**Background**

Shops that run injection moulding machines of 280 to 450 tonnes need a top-entry take-out robot. It stands on the fixed platen, reaches down between the open mould halves, takes the moulding and sets it down beside the machine. The shops run and repair it themselves, with hand tools and spares from ordinary dealers. We expect to sell 300 a year.

**Goals**

- Travel: 1700 mm across the machine, 1000 mm along it, 1300 mm vertically. The tool turns 90°, from facing down to facing the mould.
- Payload: 10 kg including the gripping tool, centre of mass up to 100 mm from the tool face.
- In and out of the mould (1200 mm down, 270 mm forward, back, up) in 2.5 s without gripping time. Full travel across in 1.5 s.
- Return to a taught point within 0.3 mm.
- Works cost: €15,000 at most.

**Constraints**

- At most 1900 mm above the platen, 3100 mm long with its controls, and 560 kg as delivered with all accessories.
- Platen: four M16 on 330 x 90 mm and two 12 mm dowels 330 mm apart. Larger machines have six M20 instead: the corners of 480 x 220 mm and the middles of its long sides.
- It is also test-run and shown on a workshop floor.
- Tool face: four M6 on 80 x 60 mm, two 6 mm pins 80 mm apart.
- Supply: single-phase 200 V, 2200 W; some sites have 230 V. Air at 0.49 MPa.
- Losing power or air must not let the arm fall. Stops must work without software. The mould must not close on the arm. A runaway at full speed must be caught.
- Oil mist and plastic dust.
- The maker has the usual machining, sheet-metal, welding, painting and assembly shops, and regular suppliers of castings, forgings, extrusions, plastics, gears, springs and electronics.

## Design

**What the travel and the headroom ask for**

Three straight axes and a tilting wrist follow from the travel. Height decides the arm. The top of the upper arm guide lies about 890 mm above the platen. A one-piece arm must still reach that guide when it is 1300 mm down, so raised it would stand 890 + 1300 = 2190 mm high, against 1900 allowed. I split the arm into two stages of 650 mm each. Raised, it stands 1622 mm above the mounting face.

The second stage could have its own motor, but that adds an amplifier and a moving motor cable. A toothed belt round both ends of the first stage, held by the carriage in front and pulling the second stage behind, doubles the travel for the price of two idlers. The cost aim settles it.

**A beam that must not twist**

With the arm fully forward, carriage, arm and payload (56 kg, estimated) hang 1.27 m in front of the beam's centre: 56 x 9.81 x 1.27 = 700 N m of torsion. The pedestal's haunch supports the beam to about x = 1230, which leaves 470 mm free at the far end of the traverse. An open channel of 9 mm plate, 200 mm a side, would twist by some 0.028 rad there, or 36 mm at the arm. A closed 200 x 200 x 9 tube twists by 0.00007 rad, under 0.1 mm. A 16 mm wall would add 91 kg and take the 506 kg delivery to 597 kg, over the limit.

The tube is S235, sawn and welded to a pedestal of laser-cut plate. Both rail seats are milled after welding, in one set-up, so weld distortion doesn't reach the rails. The aluminium rail bases lie on them; each holds its size 20 rail in a groove whose lips carry the weight.

**Belts instead of screws**

A 20 mm ball screw of 20 mm lead would need 4800 rpm for 1.6 m/s, and at 2 m length it whirls below 1000. So all three axes use steel-cord belts, motors with absolute encoders and planetary reducers. The traverse belt is clamped along the beam and the lift belt along the first stage; idlers lift a loop of each over its pulley. These belts bend backward round no less than 100 mm, which sets the back idlers.

| Axis | Needed | Peak pull | Belt load on reducer / rating |
|---|---|---|---|
| Traverse | 150 kg x 7 m/s² = 1050 N | 1305 N | 1.9 / 3.2 kN |
| Kick (forward) | 62 kg x 10 m/s² = 620 N | 945 N | 1.5 / 2.4 kN |
| Lift | 113 kg x 6 m/s² + 160 N = 840 N | 2089 N | 2.7 / 3.2 kN |

The masses are estimates that include the rotors. In the lift's, second stage and payload count four times, as they move twice as fast; 160 N is the weight left to the motor. The belt load is the peak pull plus twice the 300 N left in the slack side. The lift pulley's shaft also has an outer bearing. The belt turns through about 180° on the upper lift idler, which at peak pull puts 2.4 kN on each of its two 6002 bearings, below their static rating of 2.85 kN.

The first stage feels its own 13 kg plus twice the 19 kg of second stage and payload: 51 x 9.81 = 500 N. An air cylinder of 32 mm bore and 12 mm rod carries up to 691 mm² x 0.49 MPa = 339 N of that. The motor brake holds 2.4 N m x 8 x 2π / 0.16 m = 754 N, enough with no air at all.

**Catching a runaway**

At 1.6 m/s the traverse carries 0.5 x 150 x 1.6² = 192 J, and a drive still pushing adds 1305 N x 25 mm = 33 J. Two hydraulic absorbers at each end take 294 J. They sit in lugs under the saddle, beside the belt, and meet the belt clamp. The mean force is 225 J / 25 mm = 9 kN; I take the peak as 13.5 kN. Two 8 mm dowels in each lug carry it at 134 MPa. At the foot it adds to the overhanging weight, and I estimate 17 kN in the worst M16, or 108 MPa.

Kick and lift end on urethane bumpers of 33 J each. The kick brings 0.5 x 62 x 1.2² = 45 J, and a drive still pushing over 10 mm adds 9 J, so it has a pair at each end, for 66 J. The lift brings 0.5 x 113 x 1.0² = 57 J, plus 2089 N x 10 mm = 21 J from a drive still pushing and 5 J from the weight. These 83 J would overload a pair, so three bumpers stand in a row at each end, on an ear of the first stage. The bracket of the arm's chain passes behind them, so both ears reach forward, and the stage's head and foot are mirror images. I take the peak force as 2.5 times the mean of 8.3 kN, or 21 kN. It bends and twists the 20 mm thick ear at about 170 MPa, against 240 MPa for its 6061-T6. The second stage stops from 2.0 m/s within 20 mm, at a mean of 100 m/s², so with the same factor it jerks the doubling belt with 2.5 x 19 x (100 + 9.81) = 5.2 kN. Each of the idler's two 6002 bearings then gets as much, over its 2.85 kN, so they are to be replaced after such a crash.

**Kick frame, arm and wrist**

The arm runs between two members, so its weight doesn't twist a single one. Each is 1852 mm long, with a closed box under a rail ledge. At 600 a year an extrusion die pays for itself against milling them from bar; the rail's seat and shoulder are then milled in it. The arm stages are extruded too, with pads for the rails on the first. Carriage base and cheeks are milled plate, as they tie guides, pins and reducer together.

A servo wrist isn't needed for two positions, and air is there. With the tool tilted, a payload 145 mm from the pivot, lifted at 12 m/s², asks for 10 x 21.8 x 0.145 = 32 N m. A 50 mm cylinder pushes with 962 N, there on a lever of 38.7 mm: 37 N m. This limits the lift's acceleration, not the motor. Adjustable screws set both ends.

The rear, tower and control box covers are vacuum-formed ABS, whose one-sided tools suit 300 a year. Beam and nose caps need ribs, spigots or screw wells, so they are injection moulded. Guides, cylinders, bearings and belts are catalogue goods, and the 17 bearings in the idlers and on the lift shaft are all 6002.

**Power, signals and leads**

In service the control box hangs on the pedestal end of the beam, and with it the robot is 2816 mm long; for delivery it stands under the haunch. Either safety relay, for stop or guard, opens two contactors in series without the processor; that cuts servo power and sets the brake. A third relay lets the mould close only while a sensor sees the arm raised or the saddle clear of the mould. A 3 kVA transformer serves 230 V sites.

A cable chain behind the beam feeds the saddle, a corrugated hose feeds the carriage, and a 34 mm chain feeds the second stage. Filters on the control box and wipers on the guide blocks are to keep dust out.

A welded stand carries the platen's bolt pattern for floor running. A 90 mm aluminium spacer adapts the foot to the six M20 bolts.

**Building and mending it**

Stand and pedestal are welded, painted and bolted together; then come rails, belt, saddle with its drive, and kick frame. The telescope is built between its cheeks on a bench and lowered into the carriage, where six M8 screws hold it. Wrist, the arm's chain, covers and control box follow. The traverse belt is open and clamped at both ends, so it can be changed in place. For the doubling belt the arm comes out.

**Check against the brief**

The model doesn't yet have the changes that this list asks for before release: it still has the short stand, no clamps on the arm's rails and no check valve at the wrist.

- Travel 1700, 1000 and 1300 mm, tilt 90°: met.
- Payload 10 kg: met on drive force. The wrist needs 32 of its 37 N m before the cylinder's friction, so that is to be tested; if it falls short, the lift must start more gently with the tool tilted.
- In and out: 2 x (0.60 + 0.17) + 2 x 0.345 = 2.2 s against 2.5 s. Across: 1.06 + 0.23 = 1.3 s against 1.5 s. Met by calculation; settling is to be tested.
- Repeatability 0.3 mm: to be tested.
- Height: met, 1622 mm, or 1712 mm on the spacer, of 1900. Length: met, 2816 mm of 3100. Mass: 506 kg of 560 as drawn; with pendant, taller stand and clamps it has to be worked out again.
- Platen and tool face: met, drawn to the brief's patterns. 230 V sites: 3 kVA carries 2200 W only down to a power factor of 0.73; the amplifiers' must be confirmed, or the transformer must grow.
- Floor running: met only in part. The raised tool face stands 455 mm above the floor, so the arm can't be run to its full depth there. For that the stand must grow before release, by at least 1300 - 455 = 845 mm, plus the depth of the gripping tool; its base, its floor anchors and its share of the 54 kg left to the mass limit have to be worked out.
- 200 V, 2200 W: the motors' ratings add up to 1900 W and the 24 V supply to 120 W. That leaves little for losses, and relies on the axes rarely working together. To be tested; if they draw more, the control must stagger their starts.
- Arm held without power or air: met while both of the arm's belts are whole. If the lift belt breaks, the air cylinder only slows the fall; if the doubling belt breaks, the second stage drops. So before release both stages need spring-set clamps on their rails, which grip whenever the motor brake is set and hold more than 500 N and 19 x 9.81 = 186 N; their room beside the guide blocks and their price have to be worked out. They are open while the arm is driven, so a belt that breaks then still drops it: nobody may stand under a driven arm, not even to teach it. A tilted tool can swing down when the air fails, so its cylinder needs a pilot-operated check valve.
- Stops without software, mould interlock: met by the circuit, if tool and moulding hang less than 455 - 235 - 36 = 184 mm deep, as the arm's sensor still sees its flag up to 36 mm lower; the buyer's deepest has to be asked for, and may need a spacer under the foot.
- Runaway: traverse met at 76% of the absorbers' rating, if the pair shares evenly; the maker's allowance for two side by side must be confirmed. Kick met, with 54 J against 66 J. What either crash does to an extended arm has to be worked out at its guide blocks and their screws, then tested. Lift met by its bumpers, with 83 J against 3 x 33 = 99 J, if the three bumpers share evenly; whether the doubling belt and its clamps hold the jerk of 5.2 kN is to be tested, as the second stage drops if they don't. The limit switches trip only 2 mm before contact, on the traverse 4 to 6 mm, and that is the weakest stop: at speed only bumpers and absorbers catch the axis.
- Oil mist and dust: to be tested.
- Works cost: not costed; before release it has to be, against €15,000. The belt-doubled arm, air wrist, extrusions and formed covers serve it.
- Repair by the shops: wearing parts are catalogue goods, most of them held by screws; changing the pressed-in idler bearings and wrist bushes with hand tools is to be tried.

Still open: the kick motor's plate is held by two M6 in a 12 mm edge, which just starts to lift at peak belt pull. It must get a wider foot there before release.

design.py (build123d, millimetres) builds the pieces and their assembly, and ends with product, the parts list, where each made piece names the folder of its shop programs. Its other words: bodies: what moves as one, the first standing still; joins: how the copies of a body hold; joints: a tree, each at 0 in the pose drawn; stops: copies that meet at the end of a range; loops: pins that close a linkage; couples: gears, screws, belts and cables; cables: drawn only; order: each copy with the way it comes from, and how far; show: about six seconds of the product at work; stands: false if it is held, hung or bolted down; mounted: what a wall, door or bench holds; slings: cloth or cord fast to two bodies; edge: stands at a table's edge; part_of: the larger machine; yearly: how many are made in a year; spec: the ratings, loads, sizes and flows of such a product; drives: what moves each axis; tools: tool points with their payload; tolerances: datums, sizes and fits that matter, by piece. Part 1 of 6:

FILE: design.py
"""Top-entry take-out robot for injection moulding machines: three servo axes, a telescopic arm and an air wrist."""

import functools
import math

from build123d import *


def grid(width, height, u=0, v=0):
    """The four corners of a hole pattern about (u, v)."""
    return [(u + a * width / 2, v + b * height / 2) for a in (-1, 1) for b in (-1, 1)]


def row(first, pitch, count):
    return [first + pitch * k for k in range(count)]


def shifted(points, u, v):
    return [(a + u, b + v) for a, b in points]


def sides(points):
    """The points and their mirror images in the first coordinate."""
    return [(s * u, v) for s in (-1, 1) for u, v in points]


# ---------------------------------------------------------------- strokes and pose
TRAVERSE_STROKE, KICK_STROKE, VERTICAL_STROKE, FLIP_ANGLE = 1700, 1000, 1300, 90
STAGE_STROKE = VERTICAL_STROKE / 2  # each of the telescope's two stages
TRAVERSE_AT = 562  # from home, which is over the pedestal's centre
PAYLOAD_KG = 10

# ---------------------------------------------------------------- standard sizes
PITCH = {3: 0.5, 4: 0.7, 5: 0.8, 6: 1, 8: 1.25, 10: 1.5, 12: 1.75, 16: 2, 20: 2.5}
CLEARANCE = {3: 3.4, 4: 4.5, 5: 5.5, 6: 6.6, 8: 9, 10: 11, 16: 18, 20: 22}
COUNTERBORE = {4: 8, 5: 10, 6: 11, 8: 15, 20: 33}
WASHER = {6: (12, 1.6), 8: (16, 1.6), 16: (30, 3)}  # across, thick
CAP_HEAD = {3: (5.5, 2.5), 4: (7, 3), 5: (8.5, 4), 6: (10, 5), 8: (13, 6), 10: (16, 8)}  # head, key
HEXAGON = {4: (7, 2.8, 3.2), 5: (8, 3.5, 4.7), 6: (10, 4, 5.2), 8: (13, 5.3, 6.8), 10: (16, 6.4, 8.4), 16: (24, 10, 14.8)}  # flats, head, nut
PRESS, PIN_PRESS, SLIP = -0.02, -0.03, 0.02  # on a reamed hole
BEARING_BORE, BEARING_D, BEARING_W, BEARING_RACE = 15, 32, 9, 20.4  # 6002-2RS
GUIDE_PITCH = 60
SHOULDER_H, SHOULDER_W, SEAT_PLAY = 2.5, 4, 0.05  # every rail lies on a milled seat, against a shoulder or in a groove
GUIDES = {  # profile rail guides of size 15 and 20; bore: the rail's bolt holes, which are ordered within 0.3 of their places over its whole length
    15: dict(rail_h=12.5, seat=7, height=24, width=34, length=57, holes=(26, 26), screw=4, bore=4.5),
    20: dict(rail_h=17.5, seat=9, height=30, width=44, length=77, holes=(36, 32), screw=5, bore=6),
}
FRAMES = {  # servo motor and planetary reducer, by the motor's flange
    80: dict(pilot=70, circle=90, shaft=19, screw=5, square=90, out_pilot=60, out_pitch=70, out_screw=6, out_shaft=20, out_length=40, key=6, length=105, radial=3200),
    60: dict(pilot=50, circle=70, shaft=14, screw=4, square=62, out_pilot=50, out_pitch=50, out_screw=5, out_shaft=16, out_length=37, key=5, length=80, radial=2400),
}
MOTOR_FLANGE_T, MOTOR_SHAFT_L, ROTOR_SHARE = 8, 32, 0.6  # high-inertia rotors: the traverse weighs 15 times its own, the kick 10
MOTORS = {"Traverse": (80, 140, 5), "Kick": (60, 120, 5), "Lift": (80, 178, 8)}  # flange, length, ratio
WIDE_BELT, WIDE_PITCH, WIDE_BACK, WIDE_TOOTH, WIDE_GROOVE = 30, 8, 2.2, 3.4, 5.6  # HTD 8M, 5.6 thick over its teeth
NARROW_BELT, NARROW_PITCH, NARROW_BACK, NARROW_TOOTH, NARROW_GROOVE = 25, 5, 1.5, 2.1, 3.5  # HTD 5M, 3.6 thick over its teeth
BELT_SQUEEZE, BELT_PRESS, TIP_ROOM = 0.2, 0.5, 0.1  # a clamp squeezes the belt's back; an idler presses into the taut belt; a groove clears its tooth
WIDE_CHANNEL, NARROW_CHANNEL = WIDE_BACK - BELT_SQUEEZE, NARROW_BACK - BELT_SQUEEZE
WIDE_PULLEY = dict(teeth=20, pitch=WIDE_PITCH, d=49.6, width=32, flange=0, hub=38, hub_l=12, frame=80, screw=5)
KICK_PULLEY = dict(teeth=24, pitch=NARROW_PITCH, d=37.1, width=28, flange=43, hub=30, hub_l=10, frame=60, screw=4)
BACK_IDLER_D, IDLER_D, KICK_IDLER_D = 100, 50, 40  # steel-cord 8M belts bend backward round no less than 100; the small idlers meet the teeth
IDLER_W, IDLER_RIM_H, IDLER_RIM_T, IDLER_WEB_D, SHIM_T = 34, 2, 1.5, 27, 1
FORK_GAP, END_PLAY = IDLER_W + 2 * SHIM_T, 0.2
SLEEVE_D, SLEEVE_BORE = 20, 15.2
LEAD_IN = 0.5
BUMPER_D, BUMPER_L, BUMPER_STUD, OVERRUN = 32, 32, 10, 6  # two at each end of the kick and three of the lift, met this far beyond the stroke, after the limit sensor
SENSOR_D, SENSOR_PITCH, SENSOR_GAP, LIMIT_OVER = 12, 1, 2, 4  # inductive barrels M12 x 1; a limit sensor trips this far beyond the stroke
COVER_T, COVER_DRAFT, COVER_GAP = 3, 1.5, 0.4  # the gap lies under a trimmed rim
INSIDE_R, BOSS_ROOT_R = COVER_T / 2, 1  # where the walls of a moulding meet, and round its bosses

# ---------------------------------------------------------------- stand, pedestal and beam
STAND_L, STAND_W, STAND_T = 450, 200, 16
ANCHOR_HOLES = grid(400, 140)  # for M16 floor anchors; in transit the pallet's own bolts stand in them
POST, POST_WALL, POST_R, POST_H, POST_X = 100, 5, 8, 199, 87
STAND_VENTS = sides([(POST_X, 0)])  # under the posts; they also hold the plate down for deburring
GUSSET_L, GUSSET_H, GUSSET_T, GUSSET_Y = 55, 90, 8, 36
FOOT_L, FOOT_W, FOOT_T, STAND_TOP_T = 400, 230, 20, 20
FOOT_HOLES, FOOT_DOWELS, FOOT_DOWEL_D = grid(330, 90), sides([(165, 0)]), 12  # the platen's bolt pattern
FOOT_SLOT_W, FOOT_SLOT_L = FOOT_DOWEL_D + 0.1, FOOT_DOWEL_D + 4  # the second dowel stands in a slot along the line of both, and only clocks the foot
MOUNT_Z = STAND_T + POST_H + STAND_TOP_T
PEDESTAL_Z = MOUNT_Z + FOOT_T
PEDESTAL_H, PEDESTAL_W, PEDESTAL_T = 305, 176, 6
PEDESTAL_BACK, PEDESTAL_FRONT, PEDESTAL_LEAN = -185, 200, 18
KNEE_X, KNEE_Z, HAUNCH_L, HAUNCH_ANGLE = 215, 68, 995, 8
HAUNCH_END = (KNEE_X + HAUNCH_L * math.cos(math.radians(HAUNCH_ANGLE)), KNEE_Z + HAUNCH_L * math.sin(math.radians(HAUNCH_ANGLE)))
BOLT_WINDOW = 95  # the pedestal's end is open this far up, for a spanner
PLATE_HOLES = grid(233, 102, -17, 165)
BEAM, BEAM_WALL, BEAM_R, BEAM_FROM, BEAM_TO = 200, 9, 12, -320, 2045
BEAM_Z = PEDESTAL_Z + PEDESTAL_H + BEAM / 2
BEAM_TOP = BEAM_Z + BEAM / 2
CAP_H, CAP_R, CAP_DOME, CAP_SPIGOT, CAP_SPIGOT_T, CAP_SCREW = 20, 16, 900, 20, 2.4, (11, -70)
RAIL_MIDDLE, RAIL_L, RAIL_PITCH = 862, 2356, 100
RAIL_BASE_W, RAIL_BASE_H, RAIL_GROOVE, RAIL_SEAT_Y, RAIL_BOLT_Y = 45, 25, 3.5, 107.5, 80
BEAM_SEAT_Y, BEAM_SEAT_Z = RAIL_SEAT_Y + RAIL_GROOVE - RAIL_BASE_W, BEAM_TOP - 1.5  # both top edges are milled after welding
EYEBOLTS, NOSE_EYEBOLT_Y = [(-150, -40), (1838, -40)], -1200  # threads for hoisting, round the centre of mass: M16 in the beam, M8 in the right member
BEAM_SPARE_SCREW = (-234, -72)
RAIL_BOLTS, RAIL_SCREWS = row(-1150, RAIL_PITCH, 24), row(-1140, GUIDE_PITCH, 39)
RAIL_Z = BEAM_SEAT_Z + RAIL_BASE_H / 2
SHOE, SHOE_T, CLAMP_T, SHOE_X = 74, 8, 22, (-247, 1945)
SHOE_HOLES = grid(48, 50)
SHOE_BOLTS, SHOE_TRAVEL = [(-4.5, -25), (-4.5, 25)], 12  # hold the clamp down, through slots, once the belt is taut
ANCHOR_L, ANCHOR_H, ANCHOR_OFF, ANCHOR_BOLTS, JACK_Z = 24, 32, 57, [(0, -24), (0, 24)], 22
BELT_Z = BEAM_TOP + SHOE_T  # the traverse belt's tooth side
SHOE_H = SHOE_T + WIDE_CHANNEL
LIMIT_AT, FLAG, FLAG_HOLES = (-40, -56), (60, 16, 15), [(-20, 0), (20, 0)]  # the saddle's limit sensor, and its flag at each end
FLAGS_AT = [(LIMIT_AT[0] + end + s * (LIMIT_OVER + FLAG[0] / 2), LIMIT_AT[1]) for end, s in ((0, -1), (TRAVERSE_STROKE, 1))]
CAM_FROM, CAM_TO, CAM_W, CAM_T, CAM_Z = 840, 1880, 40, 5, 710  # behind the beam, along the stretch where the arm is clear of the mould
CAM_SCREWS = [(x, CAM_Z - 12) for x in row(CAM_FROM + 20, 250, 5)]
TRAY_FROM, TRAY_TO, TRAY_W, TRAY_LIP, TRAY_T, TRAY_Z = -100, 1850, 238, 45, 2, 575
TRAY_SCREWS, TRAY_SCREW_Z = row(-25, 300, 7), 27
REGULATOR_AT, REGULATOR_HOLES = (520, 165), [(-20, 0), (20, 0)]

# ---------------------------------------------------------------- cable chains
CHAIN_WALL, TONGUE_L, TONGUE_T = 1.2, 26, 6
TRAVERSE_CHAIN = dict(width=90, depth=36, radius=125, pitch=50, fixed=400, moving=650, holes=60, screw=5)
ARM_CHAIN = dict(width=34, depth=34, radius=90, pitch=30, fixed=670, moving=60, holes=20, screw=4)  # narrow enough to pass between cheek and member
CHAIN_X, CHAIN_Y = 1303, 260  # the centre of the traverse chain's bend

# ---------------------------------------------------------------- saddle; x from its centre
SADDLE_L, SADDLE_FRONT, SADDLE_BACK, SADDLE_T, SADDLE_Z = 410, -155, 203, 25, 800
SADDLE_TOP = SADDLE_Z + SADDLE_T
BLOCK_X, SADDLE_END_SCREWS = 138, [(-68, 18), (113, 18)]
HANGER_L, HANGER_T, HANGER_H, HANGER_LIP = SADDLE_L - 2 * BLOCK_X, 15, 110, 3  # one for each block, which lies in a groove between two lips
HANGER_ROOM = 0.3  # the upper lip bears on the block, and the lower one stands this far clear of it
HANGER_IN = RAIL_SEAT_Y + GUIDES[20]["height"]
HANGER_Y, HANGER_SCREWS = HANGER_IN + HANGER_T / 2, (-56, -35, 35, 56)
HANGER_BLOCK_HOLES, ZONE_SENSOR_Z = grid(*GUIDES[20]["holes"], 0, RAIL_Z - SADDLE_Z), CAM_Z + 10 - SADDLE_Z
SKIRT_T, SKIRT_Y, SKIRT_H, SKIRT_DEPTH, SKIRT_R, SKIRT_SCREWS = 1.2, -158, 133, 54, 12, (-35, -95)
WINDOWS = [(176, 70), (232, 38)]  # for the drive's plates, and for its idlers
DRIVE_PLATE_T, DRIVE_EAR, DRIVE_EAR_H, DRIVE_SCREW_X = 16, 110, 15, 100
OMEGA_X, OMEGA_Z, OMEGA_RISE, PIN_SEAT = 58, BELT_Z + WIDE_BACK + BACK_IDLER_D / 2 - BELT_PRESS, 66, 12
DRIVE_SCREWS = grid(2 * DRIVE_SCREW_X, FORK_GAP + DRIVE_PLATE_T)
LUG, LUG_X, LUG_ARCH, LUG_NOTCH, LUG_R = (48, 120, 34), 151, (34, 25), (46, 20.5), 6.5  # its arch bridges the belt, and its notches pass over the flags
LUG_HOLES, LUG_DOWELS = [(10, -10), (10, 10)], [(-10, -10), (-10, 10)]  # the dowels take the blow, and keep the absorbers clear of the idlers
ABSORBER_Y, ABSORBER_Z, ABSORBER_D, ABSORBER_PITCH, ABSORBER_L, ABSORBER_STROKE = 32, -16.5, 27, 1.5, 99, 25  # two at each end stop the traverse from full speed
ABSORBERS = sides([(ABSORBER_Y, ABSORBER_Z)])
PINCH_SCREWS, LUG_SLIT, LUG_SLIT_Z = [(0, -52), (0, 52)], 2, -11.5  # a slit clamp locks each absorber, as a lock nut has no room under the saddle
RISER_W, RISER_H, RISER_X, RISER_FROM, RISER_TO = 36, 20, 130, -150, 200
RISER_SCREWS, RISER_DOWELS = (-90, 0, 90, 180), (-120, 140)
ARM_PLATE_X, ARM_PLATE_W, ARM_PLATE_T = 78, 50, 5  # the traverse chain's moving end
ARM_PLATE_SCREWS = [(ARM_PLATE_X, 165), (ARM_PLATE_X, 190)]
SWITCH_AT, SWITCH, SWITCH_X, SWITCH_T = (-170, 61), (58, 30, 18), 187, 3
SWITCH_FOOT_HOLES, SWITCH_HOLES = [(199, -124), (199, -102)], [(-22, 9), (22, 9)]

# ---------------------------------------------------------------- kick frame; z from the members' underside
FRAME_Z = SADDLE_TOP + RISER_H
NOSE_Y, TAIL_Y = -1480, 372
MEMBER_H, MEMBER_OUT, MEMBER_IN, MEMBER_TUCK, MEMBER_WALL, LEDGE_Z = 178, 186, 112, 146, 14, 70
MEMBER_WEB, GROOVES, GROOVE_W, GROOVE_DEPTH = 12, (95, 148), 6, 7
MEMBER_BULGE = (171, 33)
WALL_X = MEMBER_OUT - MEMBER_WALL / 2
END_HOLES, TAIL_HOLES = [(118, 20), (130, 64), (154, 64)], [(WALL_X, 165)]
END_PLATE_T = 12
KICK_RAIL_X, KICK_RAIL_FROM, KICK_RAIL_TO = 146, -1470, -172
KICK_RAIL_SCREWS, KICK_BLOCKS = row(-1454, GUIDE_PITCH, 22), (-390, -236)
KICK_SHOULDER_X = KICK_RAIL_X + 10
WALL_POCKET, WALL_POCKET_DEPTH, WALL_THREADS = (-930, -883, 146, 165), 4, [(-1397, 156), (-1327, 156)]  # in the inner wall of the left member, and of the right
LEAD_HOLES, LEAD_HOLE_D = [(165, NOSE_Y + 6), (165, -60)], 8.5  # the nose sensor's lead runs inside the right member
NOSE_ROWS = [(-3, 150, 142, 40, 60), (62, 190, 181, 62, 90), (168, 190, 181, 64, 92), (181, 190, 184, 42, 66)]  # z, half width, corner, its depth, crown
NOSE_INSETS = [(1, 0), (0, 0), (-0.6, 0), (-1, 0.4)]  # how far each row of the room inside rises and is tucked in, in walls
NOSE_WELLS, WELL_D, NOSE_R = sides([(161, 113), (134, 39)]), 13, 28
KICK_BELT_X, KICK_PULLEY_Y, KICK_IDLER_Y, KICK_PACKER_T = -145, 318, -1428, 3  # the packer lifts the belt, so that the carriage passes under the idler
BASE_T = 20
BASE_TOP = LEDGE_Z + GUIDES[20]["height"] + BASE_T
KICK_BELT_Z = BASE_TOP + KICK_PACKER_T
KICK_PULLEY_Z = KICK_BELT_Z + NARROW_BACK + KICK_PULLEY["d"] / 2
KICK_IDLER_Z = KICK_BELT_Z + NARROW_BACK + NARROW_TOOTH + KICK_IDLER_D / 2
FORK_W, FORK_H, FORK_BACK, FORK_NOSE, FORK_WEB, FORK_JACKS = 52, 44, 42, 15, 12, (-14, 14)
KICK_PLATE_X, KICK_PLATE_T, KICK_PLATE_H, KICK_PLATE_SCREWS = -116, 12, 68, (-22, 22)
STOP, STOP_X, STOP_HOLES, KICK_BUMPER_Z = (30, 48, 50), 140, [(0, 22), (0, 39)], 105
SENSOR_ARM, SENSOR_ARM_Z, SENSOR_OUT = (22, 34, 12), 132, 13  # on the right member's inner wall, at both ends of the carriage's way
SENSOR_ARM_SCREWS = [(-11, 0), (11, 0)]
TROUGH_OUT, TROUGH_IN, TROUGH_T, TROUGH_LIP, TROUGH_FROM, TROUGH_LIP_TO, TROUGH_TO = -190, -135, 1.5, 19, -1475, -800, -20
TROUGH_SCREWS = row(-1440, 270, 6)
FLANK, FLANK_AT, FLANK_HOLES = (98, 62, 1.5), (311, 143), [(-36, -20), (36, -20)]
DECK_FROM, DECK_TO, DECK_T, DECK_SCREWS = 20, 350, 4, (78, 190, 335)
DECK_WINDOW = (-100, 70, 222, 290)
BAR_W, BAR_H, BAR_FROM, HOOD_SCREWS, HOOD_SCREW_Z = 12, 16, 50, (62, 312), 11
HOOD_FROM, HOOD_TO, HOOD_H, HOOD_FRONT_R, HOOD_BACK_R, HOOD_EDGE_R, HOOD_SEAM = -3, 376, 231, 52, 140, 14, 116
HOSE_D, HOSE_X, HOSE_START = 36, -168, (-146, 35)
HOLDER_T, HOLDER_HALF, HOLDER_SCREWS = 20, 28, (-20, 20)
DECK_UNITS = {  # centre, size
    "Terminal box": ((55, 130), (150, 100, 70)),
    "Valve manifold": ((-85, 140), (80, 110, 75)),
    "Vacuum ejector": ((120, 270), (40, 100, 60)),
}

# ---------------------------------------------------------------- kick carriage and arm; from the column's axis on the carriage base
ARM_X, ARM_Y, BASE_Z = -14, -270, FRAME_Z + BASE_TOP
BASE_HALF, BASE_FRONT, BASE_BACK = 168, -188, 85
BASE_LANDING = NOSE_Y + BUMPER_L + OVERRUN + KICK_STROKE - ARM_Y  # beside the cover, the base's front edge is set back to meet the nose's bumpers
KICK_STOP_Y = ARM_Y + BASE_BACK + OVERRUN + BUMPER_L
SENSOR_ARMS_AT = [(y, SENSOR_ARM_Z) for y in (ARM_Y + BASE_BACK + LIMIT_OVER, ARM_Y + BASE_LANDING - KICK_STROKE - LIMIT_OVER)]
BASE_BLOCK_HOLES = [p for s in (-1, 1) for y in KICK_BLOCKS for p in grid(*GUIDES[20]["holes"][::-1], s * KICK_RAIL_X - ARM_X, y - ARM_Y)]
KICK_CLAMP_AT = (KICK_BELT_X - ARM_X, -50)
CLAMP_PLATE, CLAMP_HOLES = (42, 36, 9), grid(33, 20)
JOINER_PLATE, JOINER_HOLES = (42, 76, 9), grid(33, 48)  # both ends of a belt meet in it, seven teeth each
POST_PLATE, POST_HOLES = (42, 46, 9), grid(33, 30)  # nine teeth of one end of the doubling belt
COLUMN_W, COLUMN_D, COLUMN_FROM, COLUMN_TO = 84, 36, -68, 829
COLUMN_PORTS, COLUMN_DOWELS = [(33, -9), (33, 9)], [(13, -10), (13, 10)]
SIDE_RAIL_SCREWS, SIDE_BLOCKS = row(-40, GUIDE_PITCH, 15), (-22, 132)  # the blocks stay on their rails until the bumpers are squeezed by 10
BACK_RAIL_X, BACK_RAIL_SCREWS, BACK_BLOCKS = 17, row(-37, GUIDE_PITCH, 15), (643, 763)
ARM_RAIL_FROM, ARM_RAIL_TO = COLUMN_FROM + 1, COLUMN_TO - 1
END_H, END_D, END_RIGHT, END_RELIEF, END_PIN_Z, END_FLOOR = 63, 50, 49, 3, 33, 5
EAR_Z, END_BUMPERS = 43, [(67, -52), (67, -18), (67, 18)]
EAR = [(END_RIGHT, -34), (56, -34, 6), (56, -68), (83, -68), (83, 34), (END_RIGHT, 34)]  # its front part leaves room for the tools that cut the belt's teeth
END_LOCK_X, FORK_LOCK_X = 4.5, 22  # the set screws of the idlers' pins
LIFT_BELT_X, DOUBLER_X, DOUBLER_Y = 24, -19, IDLER_D / 2 + NARROW_TOOTH + NARROW_BACK
LIFT_CLAMP, LIFT_CLAMP_HOLES = (49, 56, 8), sides([(20.5, z) for z in (-18, 0, 18)])  # its screws pass beside the belt
CHEEK_IN = COLUMN_W / 2 + GUIDES[15]["height"]
CHEEK_T = 15
CHEEK_OUT = CHEEK_IN + CHEEK_T
CHEEK_BOTTOM, CHEEK_TOP = COLUMN_FROM - EAR_Z + BUMPER_L + OVERRUN, COLUMN_TO - STAGE_STROKE + EAR_Z - BUMPER_L - OVERRUN  # the stage's bumpers meet these edges
CHEEK_TONGUE, CHEEK_STEP, CHEEK_BACK, CHEEK_NOTCH_Z, TAKE_UP = -93, -64, 32, 163, 3.5  # the upper idler is set by TAKE_UP either way
LANDING_OUT, LANDING_H = 10, 18  # a lug inside the right cheek widens each edge that the bumpers meet
CHEEK_OUTLINE = [(BASE_FRONT, 0), (BASE_FRONT, 95), (-198, 140), (-198, 255, 12), (-94, 255, 12), (-94, CHEEK_NOTCH_Z, 8.5), (CHEEK_STEP, CHEEK_NOTCH_Z, 6.5),
                 (CHEEK_STEP, CHEEK_TOP, 2), (CHEEK_BACK, CHEEK_TOP), (CHEEK_BACK, CHEEK_BOTTOM), (CHEEK_TONGUE, CHEEK_BOTTOM, 8), (CHEEK_TONGUE, 0)]
CHEEK_BLOCK_HOLES = [p for z in SIDE_BLOCKS for p in grid(*GUIDES[15]["holes"], 0, z)]
CHEEK_SCREWS = sides([(CHEEK_IN + CHEEK_T / 2, y) for y in (-172, -142, -112)])
LIFT_AXIS = (-148, 205)
LIFT_IDLERS = [(BELT_PRESS - END_D / 2 - WIDE_BACK - BACK_IDLER_D / 2, z) for z in (-5, 130)]
GUIDE_IDLER = (-150, 76)  # leads the belt round the upper idler to the pulley
LIFT_PINS = LIFT_IDLERS + [GUIDE_IDLER]
SHAFT_FROM, SHAFT_HUB_D, SHAFT_HUB_TO, SHAFT_BORE_TO, SHAFT_NECK_D, SHAFT_SCREW_X = -76, 36, -32, -39, 26, -58
SHAFT_SHOULDER = LIFT_BELT_X - WIDE_PULLEY["width"] / 2 - WIDE_PULLEY["hub_l"]
KEY_L, KEY_X = 32, 13
POST_D, POST_Z, POST_TAKE_UP, DRAW_SCREW = 22, (25, 83), 5, (DOUBLER_X, -9)  # each end of the doubling belt has a post, and a screw draws the upper one down
POST_SCREWS = [(-POST_D / 2, z) for z in (-14, 14)]
FIXED_POST_SCREWS, TENSION_POST_SCREWS = [shifted(POST_SCREWS, -DOUBLER_Y, z) for z in POST_Z]
BALANCE_AT, BALANCE_D, BALANCE_BORE, BALANCE_ROD, BALANCE_Z, BALANCE_L = (-16, -108), 36, 32, 12, 116, 754
SEAT_W, SEAT_H, SEAT_THREAD, SEAT_PITCH, ROD_THREAD, ROD_PITCH = 40, 24, 26, 1.5, 10, 1.25  # nose and rod of a round 32-bore cylinder: M26 x 1.5, M10 x 1.25
SEAT_SCREWS = [(BALANCE_AT[1] + y, BALANCE_Z - SEAT_H / 2) for y in (-11, 11)]
ROD_PLATE_T = 10
ARM_CHAIN_AT = (103, -51, 787)
CHAIN_BRACKET_T, CHAIN_BRACKET_LEG, CHAIN_BRACKET_HOLES = 3, 46, (22, 38)
SHROUD_HALF, SHROUD_T, SHROUD_TOP, SHROUD_R = 116, 2, 299, 48
SHROUD_FRONT = [(BASE_FRONT - SHROUD_T, 0), (BASE_FRONT - SHROUD_T, 85), (-209, 135), (-209, SHROUD_TOP)]
SHROUD_BACK = [(-32, SHROUD_TOP, 35), (39, 142, 5), (62, 139, 3), (62, 0)]
SHROUD_SCREW_Z, SHROUD_SIDE_SCREW = 70, (-60, 90)
TOWER_FROM, TOWER_TO, TOWER_BOTTOM, TOWER_TOP, TOWER_R, TOWER_LEFT, TOWER_RIM = -92, 38, 120, 437, 50, -213, -115
TOWER_PLATE_X, TOWER_PLATE_T, TOWER_SCREW_Z = -118, 8, 300
TOWER_FOOT_HOLES, TOWER_CABLE_HOLE, TOWER_CABLE_D = [(-44, 140), (-44, 172)], (-52, 268), 44
HOSE_END, HOLDER_Y = (HOSE_X - ARM_X, 368), -72
HOLDER_HOLES = [(HOLDER_Y, HOSE_END[1] + z) for z in HOLDER_SCREWS]
TOWER_UNIT = ((-10, 185), (50, 80, 35))
TUBE_W, TUBE_D, TUBE_FACE, TUBE_WALL, TUBE_FROM, TUBE_TO = 90, 50, 8, 3, -225, 860
TUBE_SIDE = 6  # the walls that the chain's bracket and the flag are screwed into
TUBE_Y = COLUMN_D / 2 + GUIDES[20]["height"]
TUBE_BLOCK_HOLES = [p for z in BACK_BLOCKS for p in grid(*GUIDES[20]["holes"][::-1], BACK_RAIL_X, z)]
TUBE_CLAMP_Z, TUBE_CABLE_HOLES, TUBE_CABLE_D, TUBE_CAP_SCREW = sum(BACK_BLOCKS) / 2, [(75, 625), (75, -120)], 25, (75, 852)
PACKER_HOLES = [(0, -9), (0, 9)]
ARM_SENSOR_AT, ARM_BRACKET_X, ARM_BRACKET_W, ARM_BRACKET_T = (70, 100), -87, 30, 3  # sees a flag on the second stage while that is raised
ARM_BRACKET_HOLES = [(ARM_BRACKET_X - 16, ARM_SENSOR_AT[0] + y) for y in (-8, 8)]

# ---------------------------------------------------------------- wrist; from the flip pivot
PIVOT = (0, 42, -465)
WRIST_W, WRIST_GAP, WRIST_FRONT, WRIST_BACK, WRIST_TOP, WRIST_WEB = 72, 50, -20, 18, 310, 35
WRIST_SCREWS, WRIST_DOWELS, WRIST_WAIST = grid(44, 40, 0, 275), sides([(22, 275)]), -3
WRIST_SLIP = 0.03  # on the second stage's dowels, which stand in jig-drilled holes
LEVER, LEVER_ANGLE, EYE_Z = 50.5, 52, 215
ROD_PIN = (LEVER * math.cos(math.radians(LEVER_ANGLE)), LEVER * math.sin(math.radians(LEVER_ANGLE)))
EYE_PIN = (ROD_PIN[0], EYE_Z)
PIVOT_D, BUSH_D, BUSH_L, LINK_PIN_D, ROD_EYE_W = 12, 14, 15, 10, 14
FLIP_BORE, FLIP_STROKE, FLIP_SQUARE, FLIP_ROD, FLIP_BODY, FLIP_PORTS = 50, 75, 64, 20, (71.5, 187), (82, 176)  # a compact cylinder
FLIP_SPARE = 2  # the piston's travel that is left at each stop screw
TOOL, TOOL_Z = (100, 80, 10), -45
TOOL_HOLES, TOOL_SCREWS = grid(80, 60), grid(30, 22, 0, 5)  # M6 on 80 x 60 for the gripping tool
TOOL_PINS, TOOL_DOWELS = sides([(40, 0)]), [(0, -8), (0, 18)]  # 6 H7 for the gripping tool's pins
FLIP_STOPS, LEVEL_STOPS, LEVEL_EAR = sides([(30.5, 28)]), sides([(30.5, 30)]), (37, -20, -4)  # screws that set both ends of the swing
AIR_PORTS = [(-11, z) for z in row(125, 18, 4)]

# ---------------------------------------------------------------- control box; from the middle of its back, with its lid toward -x
BOX_AT = (585, 120)
BOX_HUNG = (-340, 381, 712)  # in service its bracket is bolted to the beam's end, which makes the robot 2816 long
BOX_W, BOX_H, BOX_DEPTH, BOX_T, BOX_BACK_T, BOX_R = 462, 340, 240, 2, 4, 20
LID_TO, LID_LAP, LID_R, LID_EDGE_R = -411, 4, 70, 22
TAB_L, TAB_H, TAB_Z, RIVET_NUT_D = 22, 30, (-130, 130), 6
BRACKET_T, BRACKET_FROM, BRACKET_TO, BRACKET_LEG, BRACKET_REACH = 8, 575, 745, 225, 320
BRACKET_BOLTS = grid(130, 110, -215, BEAM_Z)
BOX_SCREWS, HARNESS_HOLE, HARNESS_D = [(-205, -25), (-205, -115), (-95, -25), (15, -25)], (-165, -100), 50
FAN, FAN_T, FAN_HOLES, FAN_AT = 92, 25, grid(82.5, 82.5), (-180, -105)
VENT, VENT_AT, FILTER, FILTER_AT = (140, 87, 5), (-165, 98), (110, 105, 8), (-328, -55)  # a grille on the shell's left, a filter on the lid's right
VENT_SLOTS, FILTER_HOLES, LID_FRONT_SCREWS = [(VENT_AT[0], VENT_AT[1] + z) for z in row(-30, 12, 6)], grid(36, 36, *FILTER_AT), sides([(200, -20)])
BOX_UNITS = {  # centre, size
    "Traverse amplifier": ((185, 66), (56, 170, 175)),
    "Kick amplifier": ((120, 66), (45, 170, 150)),
    "Lift amplifier": ((55, 66), (56, 170, 175)),
    "Power supply": ((-15, 66), (50, 130, 120)),
    "Breaker": ((205, -102), (36, 85, 75)),
    "Noise filter": ((155, -102), (55, 90, 45)),
    "First contactor": ((100, -102), (45, 80, 85)),
    "Second contactor": ((52, -102), (45, 80, 85)),
    "Stop relay": ((12, -102), (22.5, 99, 114)),
    "Guard relay": ((-15, -102), (22.5, 99, 114)),
    "Area relay": ((-42, -102), (22.5, 99, 114)),
    "Braking resistor": ((-100, -102), (60, 90, 22)),
}
UNIT_FOOT, UNIT_FOOT_T = 12, 4
BOARD, BOARD_AT, BOARD_HOLES, BOARD_STANDOFF = (130, 160, 1.6), (-135, 80), grid(120, 150), 12
PANEL = {  # on the fan's side: centre, size
    "Machine socket": ((-100, 20), (110, 56, 32)),
    "Pendant socket": ((-100, 100), (50, 44, 22)),
    "Main switch": ((-190, 105), (48, 64, 50)),
}
MAINS_HOLE, EARTH_STUD, FRAME_EARTH, LUG_T = (-70, -140), (-135, -152), (700, BEAM_Z - 10), 2
BOARD_PLUGS = {
    "supply": (-45, -62), "contactors": (-16, -71), "thermostat": (6, -71), "machine": (57, -42), "pendant": (57, 8), "amplifiers": (-57, 24), "robot": (10, 71), "fan": (-35, 71),
    "Stop relay": (43, 14), "Guard relay": (43, -12), "Area relay": (30, -71),
}

# ---------------------------------------------------------------- what is delivered with the robot
TRANSFORMER_AT, TRANSFORMER = (1123, -304), (260, 260, 280)
SPACER_AT, SPACER = (1540, -622), (550, 280, 90)
SPACER_HOLES = grid(480, 220) + [(0, -110), (0, 110)]
HANDLE_SPAN, HANDLE_X = 170, 125
PLATEN_EDGE = 790


# ================================================================ features
ADD, CUT, KEEP = Mode.ADD, Mode.SUBTRACT, Mode.INTERSECT
WAYS = {"+X": (1, 0, 0), "-X": (-1, 0, 0), "+Y": (0, 1, 0), "-Y": (0, -1, 0), "+Z": (0, 0, 1), "-Z": (0, 0, -1)}


def point(axis, at, u, v):
    """u and v are the other two coordinates, in the order x, y, z."""
    return {"X": (at, u, v), "Y": (u, at, v), "Z": (u, v, at)}[axis]


def facing(way, at, points=((0, 0),)):
    """Places whose own z points along the way."""
    return [Location(Plane(point(way[1], at, *p), (0, 1, 0) if way[1] == "X" else (1, 0, 0), WAYS[way])) for p in points]


def across(axis, at):
    return {"X": Plane.YZ, "Y": Plane.XZ, "Z": Plane.XY}[axis].offset(-at if axis == "Y" else at)


def outline(axis, at, corners):
    """A sketch across the axis; a corner's third number is its radius."""
    with BuildSketch() as flat:
        Polygon(*[c[:2] for c in corners], align=None)
        for c in corners:
            if len(c) > 2:
                fillet(flat.vertices().sort_by_distance((c[0], c[1], 0))[0], c[2])
    return across(axis, at) * flat.sketch


def rectangle(u0, u1, v0, v1, r=0):
    return [(u, v, r) if r else (u, v) for u, v in ((u0, v0), (u1, v0), (u1, v1), (u0, v1))]


def centred(width, height, r=0):
    return rectangle(-width / 2, width / 2, -height / 2, height / 2, r)


def symmetric(half):
    """A whole outline from its right half."""
    return half + [(-c[0], *c[1:]) for c in reversed(half)]


def bent(path, t, radii):
    """The section of a bent sheet whose thickness lies left of the path; radii: inside, one for each bend."""
    ways = [(Vector(*b) - Vector(*a)).normalized() for a, b in zip(path, path[1:])]
    near, far = [], []
    for p, a, b, r in zip(path, ways[:1] + ways, ways + ways[-1:], (0, *radii, 0)):
        q = Vector(*p) + Vector(-a.Y - b.Y, a.X + b.X) * (t / (1 + a.dot(b)))
        left = a.cross(b).Z > 0
        near.append((*p, r + t * left) if r else p)
        far.append((q.X, q.Y, r + t * (not left)) if r else (q.X, q.Y))
    return near + far[::-1]


def prism(axis, corners, start, end, mode=ADD):
    extrude(outline(axis, min(start, end), corners), abs(end - start), dir=WAYS["+" + axis], mode=mode)


def block(x0, x1, y0, y1, z0, z1, mode=ADD):
    with Locations(((x0 + x1) / 2, (y0 + y1) / 2, (z0 + z1) / 2)):
        Box(abs(x1 - x0), abs(y1 - y0), abs(z1 - z0), mode=mode)


def rounds(axis, d, start, end, points=((0, 0),), mode=ADD):
    with Locations(*facing("+" + axis, (start + end) / 2, points)):
        Cylinder(d / 2, abs(end - start), mode=mode)


def holes(axis, d, start, end, points=((0, 0),)):
    rounds(axis, d, start, end, points, CUT)


def blind_threads(axis, m, mouth, end, points=((0, 0),)):
    """Tapped from the mouth to the end, and drilled three pitches further."""
    holes(axis, m, mouth, end, points)
    holes(axis, m - PITCH[m], end, end + math.copysign(3 * PITCH[m], end - mouth), points)


def counterbores(axis, m, mouth, end, points):
    holes(axis, CLEARANCE[m], mouth, end, points)
    holes(axis, COUNTERBORE[m], mouth, mouth + math.copysign(m + 0.5, end - mouth), points)


def seats(axis, d, mouth, end, points=((0, 0),)):
    """Bored or reamed seats with a lead-in."""
    holes(axis, d, mouth, end, points)
    with Locations(*facing(("+" if end > mouth else "-") + axis, mouth, points)):
        Cone(d / 2 + LEAD_IN, d / 2, LEAD_IN, align=(Align.CENTER, Align.CENTER, Align.MIN), mode=CUT)


def dowel_seats(axis, d, mouth, end, points):
    """Blind reamed holes; the drill goes 0.5 further."""
    seats(axis, d, mouth, end, points)
    holes(axis, round(d) - 0.2, end, end + math.copysign(0.5, end - mouth), points)


def turned(profile):
    """Revolves (radius, z) about z."""
    revolve(outline("Y", 0, profile), Axis.Z)


def hexagon(flats, start, end, mode=ADD):
    prism("Z", [(flats / 3**0.5 * math.cos(a), flats / 3**0.5 * math.sin(a)) for a in row(0, math.pi / 3, 6)], start, end, mode)


def band(wheels, back, closed):
    """The section of a belt's back round wheels (u, v, radius; negative where it turns right, tooth).
    Where it rides on the tips of its teeth, these are drawn as a layer of that height."""
    middles = [(u, v, r + math.copysign(tooth + back / 2, r)) for u, v, r, tooth in wheels]
    runs = [math.atan2(b[1] - a[1], b[0] - a[0]) - math.asin((b[2] - a[2]) / math.dist(a[:2], b[:2])) for a, b in zip(middles, middles[1:] + middles[:closed])]
    runs = runs[-1:] + runs if closed else [0, *runs, 0]

    def arc(k, r):
        (u, v, _), a, b = middles[k], runs[k], runs[k + 1]
        wrap = (b - a) % math.tau if r > 0 else -((a - b) % math.tau)
        return Edge.make_three_point_arc(*[(u + r * math.sin(t), v - r * math.cos(t)) for t in (a, a + wrap / 2, a + wrap)])

    def between(near, far):
        return Face(Wire([*near.edges(), *far.edges(), *[Edge.make_line(near @ t, far @ t) for t in (0, 1)]]))

    faces = []
    for side in (back / 2, -back / 2):
        arcs = [arc(k, r + side) for k, (_, _, r) in enumerate(middles)]
        faces.append(Wire(arcs + [Edge.make_line(p @ 1, q @ 0) for p, q in zip(arcs, arcs[1:] + arcs[:closed])]))
    layers = [between(arc(k, r), arc(k, r + math.copysign(tooth, r))) for k, (_, _, r, tooth) in enumerate(wheels) if tooth]
    return [Face(faces[0], faces[1:]) if closed else between(*faces), *layers]


def tray(u0, u1, top, radii, depth, edge, inset=0):
    """The body of a vacuum-formed cover that is open below: closed at x = 0, with draft toward its rim at x = depth."""

    def section(x):
        grow = x * math.tan(math.radians(COVER_DRAFT)) - inset
        corners = [(u0 - grow, -40 - grow, 20), (u1 + grow, -40 - grow, 20), (u1 + grow, top + grow, radii[1] + grow), (u0 - grow, top + grow, radii[0] + grow)]
        return outline("X", x, corners)

    with BuildPart() as body:
        loft([section(inset), section(depth + 10 * bool(inset))], ruled=True)
        fillet(body.faces().sort_by(Axis.X)[0].edges(), edge - inset)
    return body.part


# ================================================================ stand and pedestal
def make_stand_plate():
    with BuildPart() as plate:
        prism("Z", centred(STAND_L, STAND_W, 4), 0, STAND_T)
        holes("Z", CLEARANCE[16], 0, STAND_T, ANCHOR_HOLES)
        holes("Z", CLEARANCE[6], 0, STAND_T, STAND_VENTS)
    return plate.part


def make_stand_post():
    with BuildPart() as post:
        prism("Z", centred(POST, POST, POST_R), 0, POST_H)
        prism("Z", centred(POST - 2 * POST_WALL, POST - 2 * POST_WALL, POST_R - POST_WALL), 0, POST_H, CUT)
    return post.part


def make_gusset():
    with BuildPart() as gusset:
        prism("Y", [(0, 0), (GUSSET_L, 0), (GUSSET_L, 10), (10, GUSSET_H), (0, GUSSET_H)], -GUSSET_T / 2, GUSSET_T / 2)
    return gusset.part


def make_stand_top():
    with BuildPart() as plate:
        prism("Z", centred(FOOT_L, FOOT_W, 4), 0, STAND_TOP_T)
        holes("Z", 16, 0, STAND_TOP_T, FOOT_HOLES)
        seats("Z", FOOT_DOWEL_D + PIN_PRESS, STAND_TOP_T, 0, FOOT_DOWELS)
    return plate.part


def make_pedestal_foot():
    with BuildPart() as plate:
        prism("Z", centred(FOOT_L, FOOT_W, 4), 0, FOOT_T)
        holes("Z", CLEARANCE[16], 0, FOOT_T, FOOT_HOLES)
        seats("Z", FOOT_DOWEL_D + SLIP, 0, FOOT_T, FOOT_DOWELS[:1])
        with BuildSketch(), Locations(FOOT_DOWELS[1]):
            SlotOverall(FOOT_SLOT_L, FOOT_SLOT_W)
        extrude(amount=FOOT_T, mode=CUT)
        chamfer(plate.edges(Select.LAST).group_by(Axis.Z)[0], LEAD_IN)
    return plate.part


def make_pedestal_side():
    lean = math.tan(math.radians(PEDESTAL_LEAN))
    tip = HAUNCH_END[0] + (PEDESTAL_H - HAUNCH_END[1]) * lean
    corners = [(PEDESTAL_BACK, 0), (PEDESTAL_FRONT, 0), (KNEE_X, KNEE_Z, 40), (*HAUNCH_END, 30), (tip, PEDESTAL_H), (PEDESTAL_BACK - PEDESTAL_H * lean, PEDESTAL_H)]
    with BuildPart() as side:
        prism("Y", corners, -PEDESTAL_T / 2, PEDESTAL_T / 2)
        holes("Y", 6.6, -PEDESTAL_T, PEDESTAL_T, PLATE_HOLES)
    return side.part


def pedestal_web(length):
    """A plate between the pedestal's sides."""
    with BuildPart() as web:
        block(0, length, PEDESTAL_T - PEDESTAL_W / 2, PEDESTAL_W / 2 - PEDESTAL_T, 0, PEDESTAL_T)
    return web.part


def make_pedestal_web():
    return pedestal_web(220)


def make_haunch_floor():
    return pedestal_web(HAUNCH_L - 55)


def make_haunch_tip():
    return pedestal_web(80)


# ================================================================ beam
ANCHOR_X = (SHOE_X[0] - ANCHOR_OFF, SHOE_X[1] + ANCHOR_OFF)
BEAM_DRAINS = [(x, y) for x in SHOE_X for y in (-8, 8)]  # under the belt's shoes; they also hold the beam down for milling
HOLD_DOWNS = [(end + s * x, y) for end, s in zip(SHOE_X, (-1, 1)) for x, y in SHOE_BOLTS]

def make_beam():
    out, inside = BEAM / 2, BEAM / 2 - BEAM_WALL
    cap_screws = [(BEAM_FROM + CAP_SCREW[0], CAP_SCREW[1]), (BEAM_TO - CAP_SCREW[0], CAP_SCREW[1])]
    with BuildPart() as beam:
        prism("X", centred(BEAM, BEAM, BEAM_R), BEAM_FROM, BEAM_TO)
        prism("X", centred(2 * inside, 2 * inside, BEAM_R - BEAM_WALL), BEAM_FROM, BEAM_TO, CUT)
        for s in (-1, 1):
            block(BEAM_FROM, BEAM_TO, s * BEAM_SEAT_Y, s * out, BEAM_SEAT_Z - BEAM_Z, out, CUT)
        holes("Z", 8, inside, out, [(RAIL_MIDDLE + x, s * RAIL_BOLT_Y) for x in RAIL_BOLTS for s in (-1, 1)])
        holes("Z", 8, inside, out, [p for x in ANCHOR_X for p in shifted(ANCHOR_BOLTS, x, 0)] + HOLD_DOWNS)
        holes("Z", 5, inside, out, [p for flag in FLAGS_AT for p in shifted(FLAG_HOLES, *flag)])
        holes("Z", 16, inside, out, EYEBOLTS)
        holes("Z", CLEARANCE[6], -out, out, BEAM_DRAINS)
        holes("Y", 5, inside, out, shifted(CAM_SCREWS, 0, -BEAM_Z))
        holes("Y", 4, -out, -inside, [BEAM_SPARE_SCREW])
        holes("Y", 6, inside, out, [(x, TRAY_Z + TRAY_SCREW_Z - BEAM_Z) for x in TRAY_SCREWS])
        holes("Y", 8, inside, out, shifted(BRACKET_BOLTS, 0, -BEAM_Z))
        holes("Y", 4, inside, out, shifted([FRAME_EARTH], 0, -BEAM_Z))
        holes("Y", 4, -out, out, cap_screws)
    return beam.part


def beam_cap_body(inset):
    """The domed outside of the beam's cap, or with an inset the room under it."""
    with BuildPart() as body:
        extrude(outline("Z", 0, centred(BEAM - 2 * inset, BEAM - 2 * inset, CAP_R - inset)), CAP_H, taper=3)
        with Locations((0, 0, CAP_H - 0.2 - CAP_DOME)):
            Sphere(CAP_DOME - inset, rotation=(90, 0, 0), mode=KEEP)
    return body.part


def beam_cap_wall(plugs, core):
    """What stands under the cap's dome: drafted plugs (width, depth, corner), less a core."""
    under = beam_cap_body(COVER_T / 2)
    with BuildPart() as wall:
        for (u, v, r), grow, mode in [(plug, 1, ADD) for plug in plugs] + [(core, -1, CUT)]:
            loft([outline("Z", z, centred(u + grow * z / 50, v + grow * z / 50, r)) for z in (-CAP_SPIGOT, CAP_H)], ruled=True, mode=mode)
        add(under + Solid.make_box(BEAM, BEAM, CAP_SPIGOT, Plane((-BEAM / 2, -BEAM / 2, -CAP_SPIGOT))), mode=KEEP)
    return wall.part


def make_beam_cap(drilled=True):
    """Its spigot stands 1 clear of the tube's raw bore; a rib in the middle of each springy wall takes up the play."""
    bore = BEAM - 2 * BEAM_WALL
    wide, narrow = bore - 2, bore - 2 - 2 * CAP_SPIGOT_T
    outside, room = beam_cap_body(0), beam_cap_body(COVER_T)
    spigot = beam_cap_wall([(wide, wide, 8)], (narrow, narrow, 5))
    ribs = beam_cap_wall([(bore, 2.4, 0), (2.4, bore, 0)], (wide - 2, wide - 2, 7))
    with BuildPart() as cap:
        add(outside)
        add(room, mode=CUT)
        add(spigot)
        fillet(cap.faces().filter_by(GeomType.SPHERE).sort_by(Axis.Z)[:-1].edges(), INSIDE_R)
        add(ribs)
        if drilled:
            holes("Y", 4.2, -BEAM / 2, BEAM / 2, [(CAP_SCREW[1], -CAP_SCREW[0])])  # the screws are threaded in the beam, and pin the cap
    return cap.part


def make_rail_base():
    """Lies along x. The rail's seat, y = 0, is the floor of a groove whose lips carry the weight."""
    half = (20 + SEAT_PLAY) / 2
    with BuildPart() as base:
        block(-RAIL_L / 2, RAIL_L / 2, RAIL_GROOVE - RAIL_BASE_W, RAIL_GROOVE, 0, RAIL_BASE_H)
        block(-RAIL_L / 2, RAIL_L / 2, 0, RAIL_GROOVE, RAIL_BASE_H / 2 - half, RAIL_BASE_H / 2 + half, CUT)
        holes("Z", CLEARANCE[8], 0, RAIL_BASE_H, [(x, RAIL_BOLT_Y - RAIL_SEAT_Y) for x in RAIL_BOLTS])
        blind_threads("Y", 5, 0, -13, [(x, RAIL_BASE_H / 2) for x in RAIL_SCREWS])
    return base.part


SHOE_CHANNEL = WIDE_BELT + 0.2
SHOE_SLOTS = [(-(SHOE_TRAVEL + CLEARANCE[8]) / 2, (SHOE_TRAVEL + CLEARANCE[8]) / 2, y - CLEARANCE[8] / 2, y + CLEARANCE[8] / 2, 4.2) for _, y in SHOE_BOLTS]
SHOE_GROOVES = [(x - WIDE_GROOVE / 2, x + WIDE_GROOVE / 2, -WIDE_BELT / 2 - 3, WIDE_BELT / 2 + 3, 2.2) for x in row(-4 * WIDE_PITCH, WIDE_PITCH, 9)]


def make_belt_shoe():
    """The toothed lower half of the traverse belt's clamp, with a land along each side that guides the belt."""
    with BuildPart() as shoe:
        prism("Z", centred(SHOE, SHOE, 3), 0, SHOE_H)
        block(-SHOE / 2, SHOE / 2, -SHOE_CHANNEL / 2, SHOE_CHANNEL / 2, SHOE_T, SHOE_H, CUT)
        for groove in SHOE_GROOVES:
            prism("Z", rectangle(*groove), SHOE_T - WIDE_TOOTH - TIP_ROOM, SHOE_H, CUT)
        for slot in SHOE_SLOTS:
            prism("Z", rectangle(*slot), 0, SHOE_H, CUT)
        holes("Z", 6, 0, SHOE_H, SHOE_HOLES)
    return shoe.part


def make_belt_clamp():
    """The shock absorbers meet its end at -x, which is flat over its whole width."""
    half = SHOE / 2
    with BuildPart() as clamp:
        prism("Z", [(-half, -half), (half, -half, 3), (half, half, 3), (-half, half)], 0, CLAMP_T)
        for slot in SHOE_SLOTS:
            prism("Z", rectangle(*slot), 0, CLAMP_T, CUT)
        holes("Z", CLEARANCE[6], 0, CLAMP_T, SHOE_HOLES)
        blind_threads("X", 8, SHOE / 2, SHOE / 2 - 26, [(0, JACK_Z - SHOE_H)])
    return clamp.part


def make_belt_anchor():
    with BuildPart() as anchor:
        prism("Z", centred(ANCHOR_L, SHOE, 3), 0, ANCHOR_H)
        holes("Z", CLEARANCE[8], 0, ANCHOR_H, ANCHOR_BOLTS)
        holes("X", CLEARANCE[8], -ANCHOR_L, ANCHOR_L, [(0, JACK_Z)])
    return anchor.part


def make_flag():
    with BuildPart() as flag:
        block(-FLAG[0] / 2, FLAG[0] / 2, -FLAG[1] / 2, FLAG[1] / 2, 0, FLAG[2])
        counterbores("Z", 5, FLAG[2], 0, FLAG_HOLES)
    return flag.part


def make_zone_cam():
    with BuildPart() as cam:
        block(CAM_FROM, CAM_TO, 0, CAM_T, -CAM_W / 2, CAM_W / 2)
        holes("Y", CLEARANCE[5], 0, CAM_T, shifted(CAM_SCREWS, 0, -CAM_Z))
    return cam.part


def tongue_holes(chain, end):
    """The screws of a chain's "fixed" or "moving" end: along its leg, across it."""
    return [(-chain[end] - TONGUE_L / 2, s * chain["holes"] / 2) for s in (-1, 1)]


AIR_HOLE = (REGULATOR_AT[0] + 90, REGULATOR_AT[1])


def make_chain_tray():
    """Its floor's top is z = 0, and its lip lies against the beam at y = 0."""
    with BuildPart() as sheet:
        prism("X", bent([(0, TRAY_LIP), (0, -TRAY_T), (TRAY_W, -TRAY_T)], TRAY_T, [2]), TRAY_FROM, TRAY_TO)
        holes("Y", CLEARANCE[6], 0, TRAY_T, [(x, TRAY_SCREW_Z) for x in TRAY_SCREWS])
        holes("Z", CLEARANCE[5], -TRAY_T, 0, shifted(tongue_holes(TRAVERSE_CHAIN, "fixed"), CHAIN_X, CHAIN_Y - BEAM / 2))
        holes("Z", CLEARANCE[5], -TRAY_T, 0, shifted(REGULATOR_HOLES, REGULATOR_AT[0], REGULATOR_AT[1] - BEAM / 2))
        holes("Z", 16, -TRAY_T, 0, shifted([AIR_HOLE], 0, -BEAM / 2))
    return sheet.part


# ================================================================ saddle
def make_hanger():
    """Hangs below z = 0, and carries a guide block on the floor of its groove, y = 0."""
    half, middle = GUIDES[20]["width"] / 2, RAIL_Z - SADDLE_Z
    with BuildPart() as hanger:
        block(-HANGER_L / 2, HANGER_L / 2, -HANGER_LIP, HANGER_T, -HANGER_H, 0)
        block(-HANGER_L / 2, HANGER_L / 2, -HANGER_LIP, 0, middle - half - HANGER_ROOM, middle + half, CUT)
        counterbores("Y", 5, HANGER_T, 0, HANGER_BLOCK_HOLES)
        holes("Y", SENSOR_D, -HANGER_LIP, HANGER_T, [(0, ZONE_SENSOR_Z)])  # M12 x 1
        blind_threads("Z", 8, 0, -17, [(x, HANGER_T / 2) for x in HANGER_SCREWS])
        for s in (-1, 1):
            blind_threads("X", 4, s * HANGER_L / 2, s * (HANGER_L / 2 - 9), [(HANGER_T / 2, z) for z in SKIRT_SCREWS])
    return hanger.part


def make_saddle():
    with BuildPart() as saddle:
        prism("Z", rectangle(-SADDLE_L / 2, SADDLE_L / 2, SADDLE_FRONT, SADDLE_BACK, 4), 0, SADDLE_T)
        for window in WINDOWS:
            prism("Z", centred(*window, 9), 0, SADDLE_T, CUT)
        holes("Z", CLEARANCE[8], 0, SADDLE_T, sides([(BLOCK_X + x, s * HANGER_Y) for x in HANGER_SCREWS for s in (-1, 1)]))
        holes("Z", CLEARANCE[10], 0, SADDLE_T, sides(shifted(LUG_HOLES, LUG_X, 0)))
        dowel_seats("Z", 8 + PIN_PRESS, 0, 12, sides(shifted(LUG_DOWELS, LUG_X, 0)))
        holes("Z", 10, 0, SADDLE_T, sides([(RISER_X, y) for y in RISER_SCREWS]))
        seats("Z", 8 + PRESS, SADDLE_T, 0, sides([(RISER_X, y) for y in RISER_DOWELS]))
        holes("Z", 8, 0, SADDLE_T, DRIVE_SCREWS)
        holes("Z", SENSOR_D, 0, SADDLE_T, [LIMIT_AT])  # M12 x 1
        blind_threads("X", 5, SADDLE_L / 2, SADDLE_L / 2 - 11, SADDLE_END_SCREWS)
        blind_threads("Z", 6, SADDLE_T, SADDLE_T - 15, ARM_PLATE_SCREWS)
        blind_threads("Z", 4, SADDLE_T, SADDLE_T - 10, SWITCH_FOOT_HOLES)
    return saddle.part
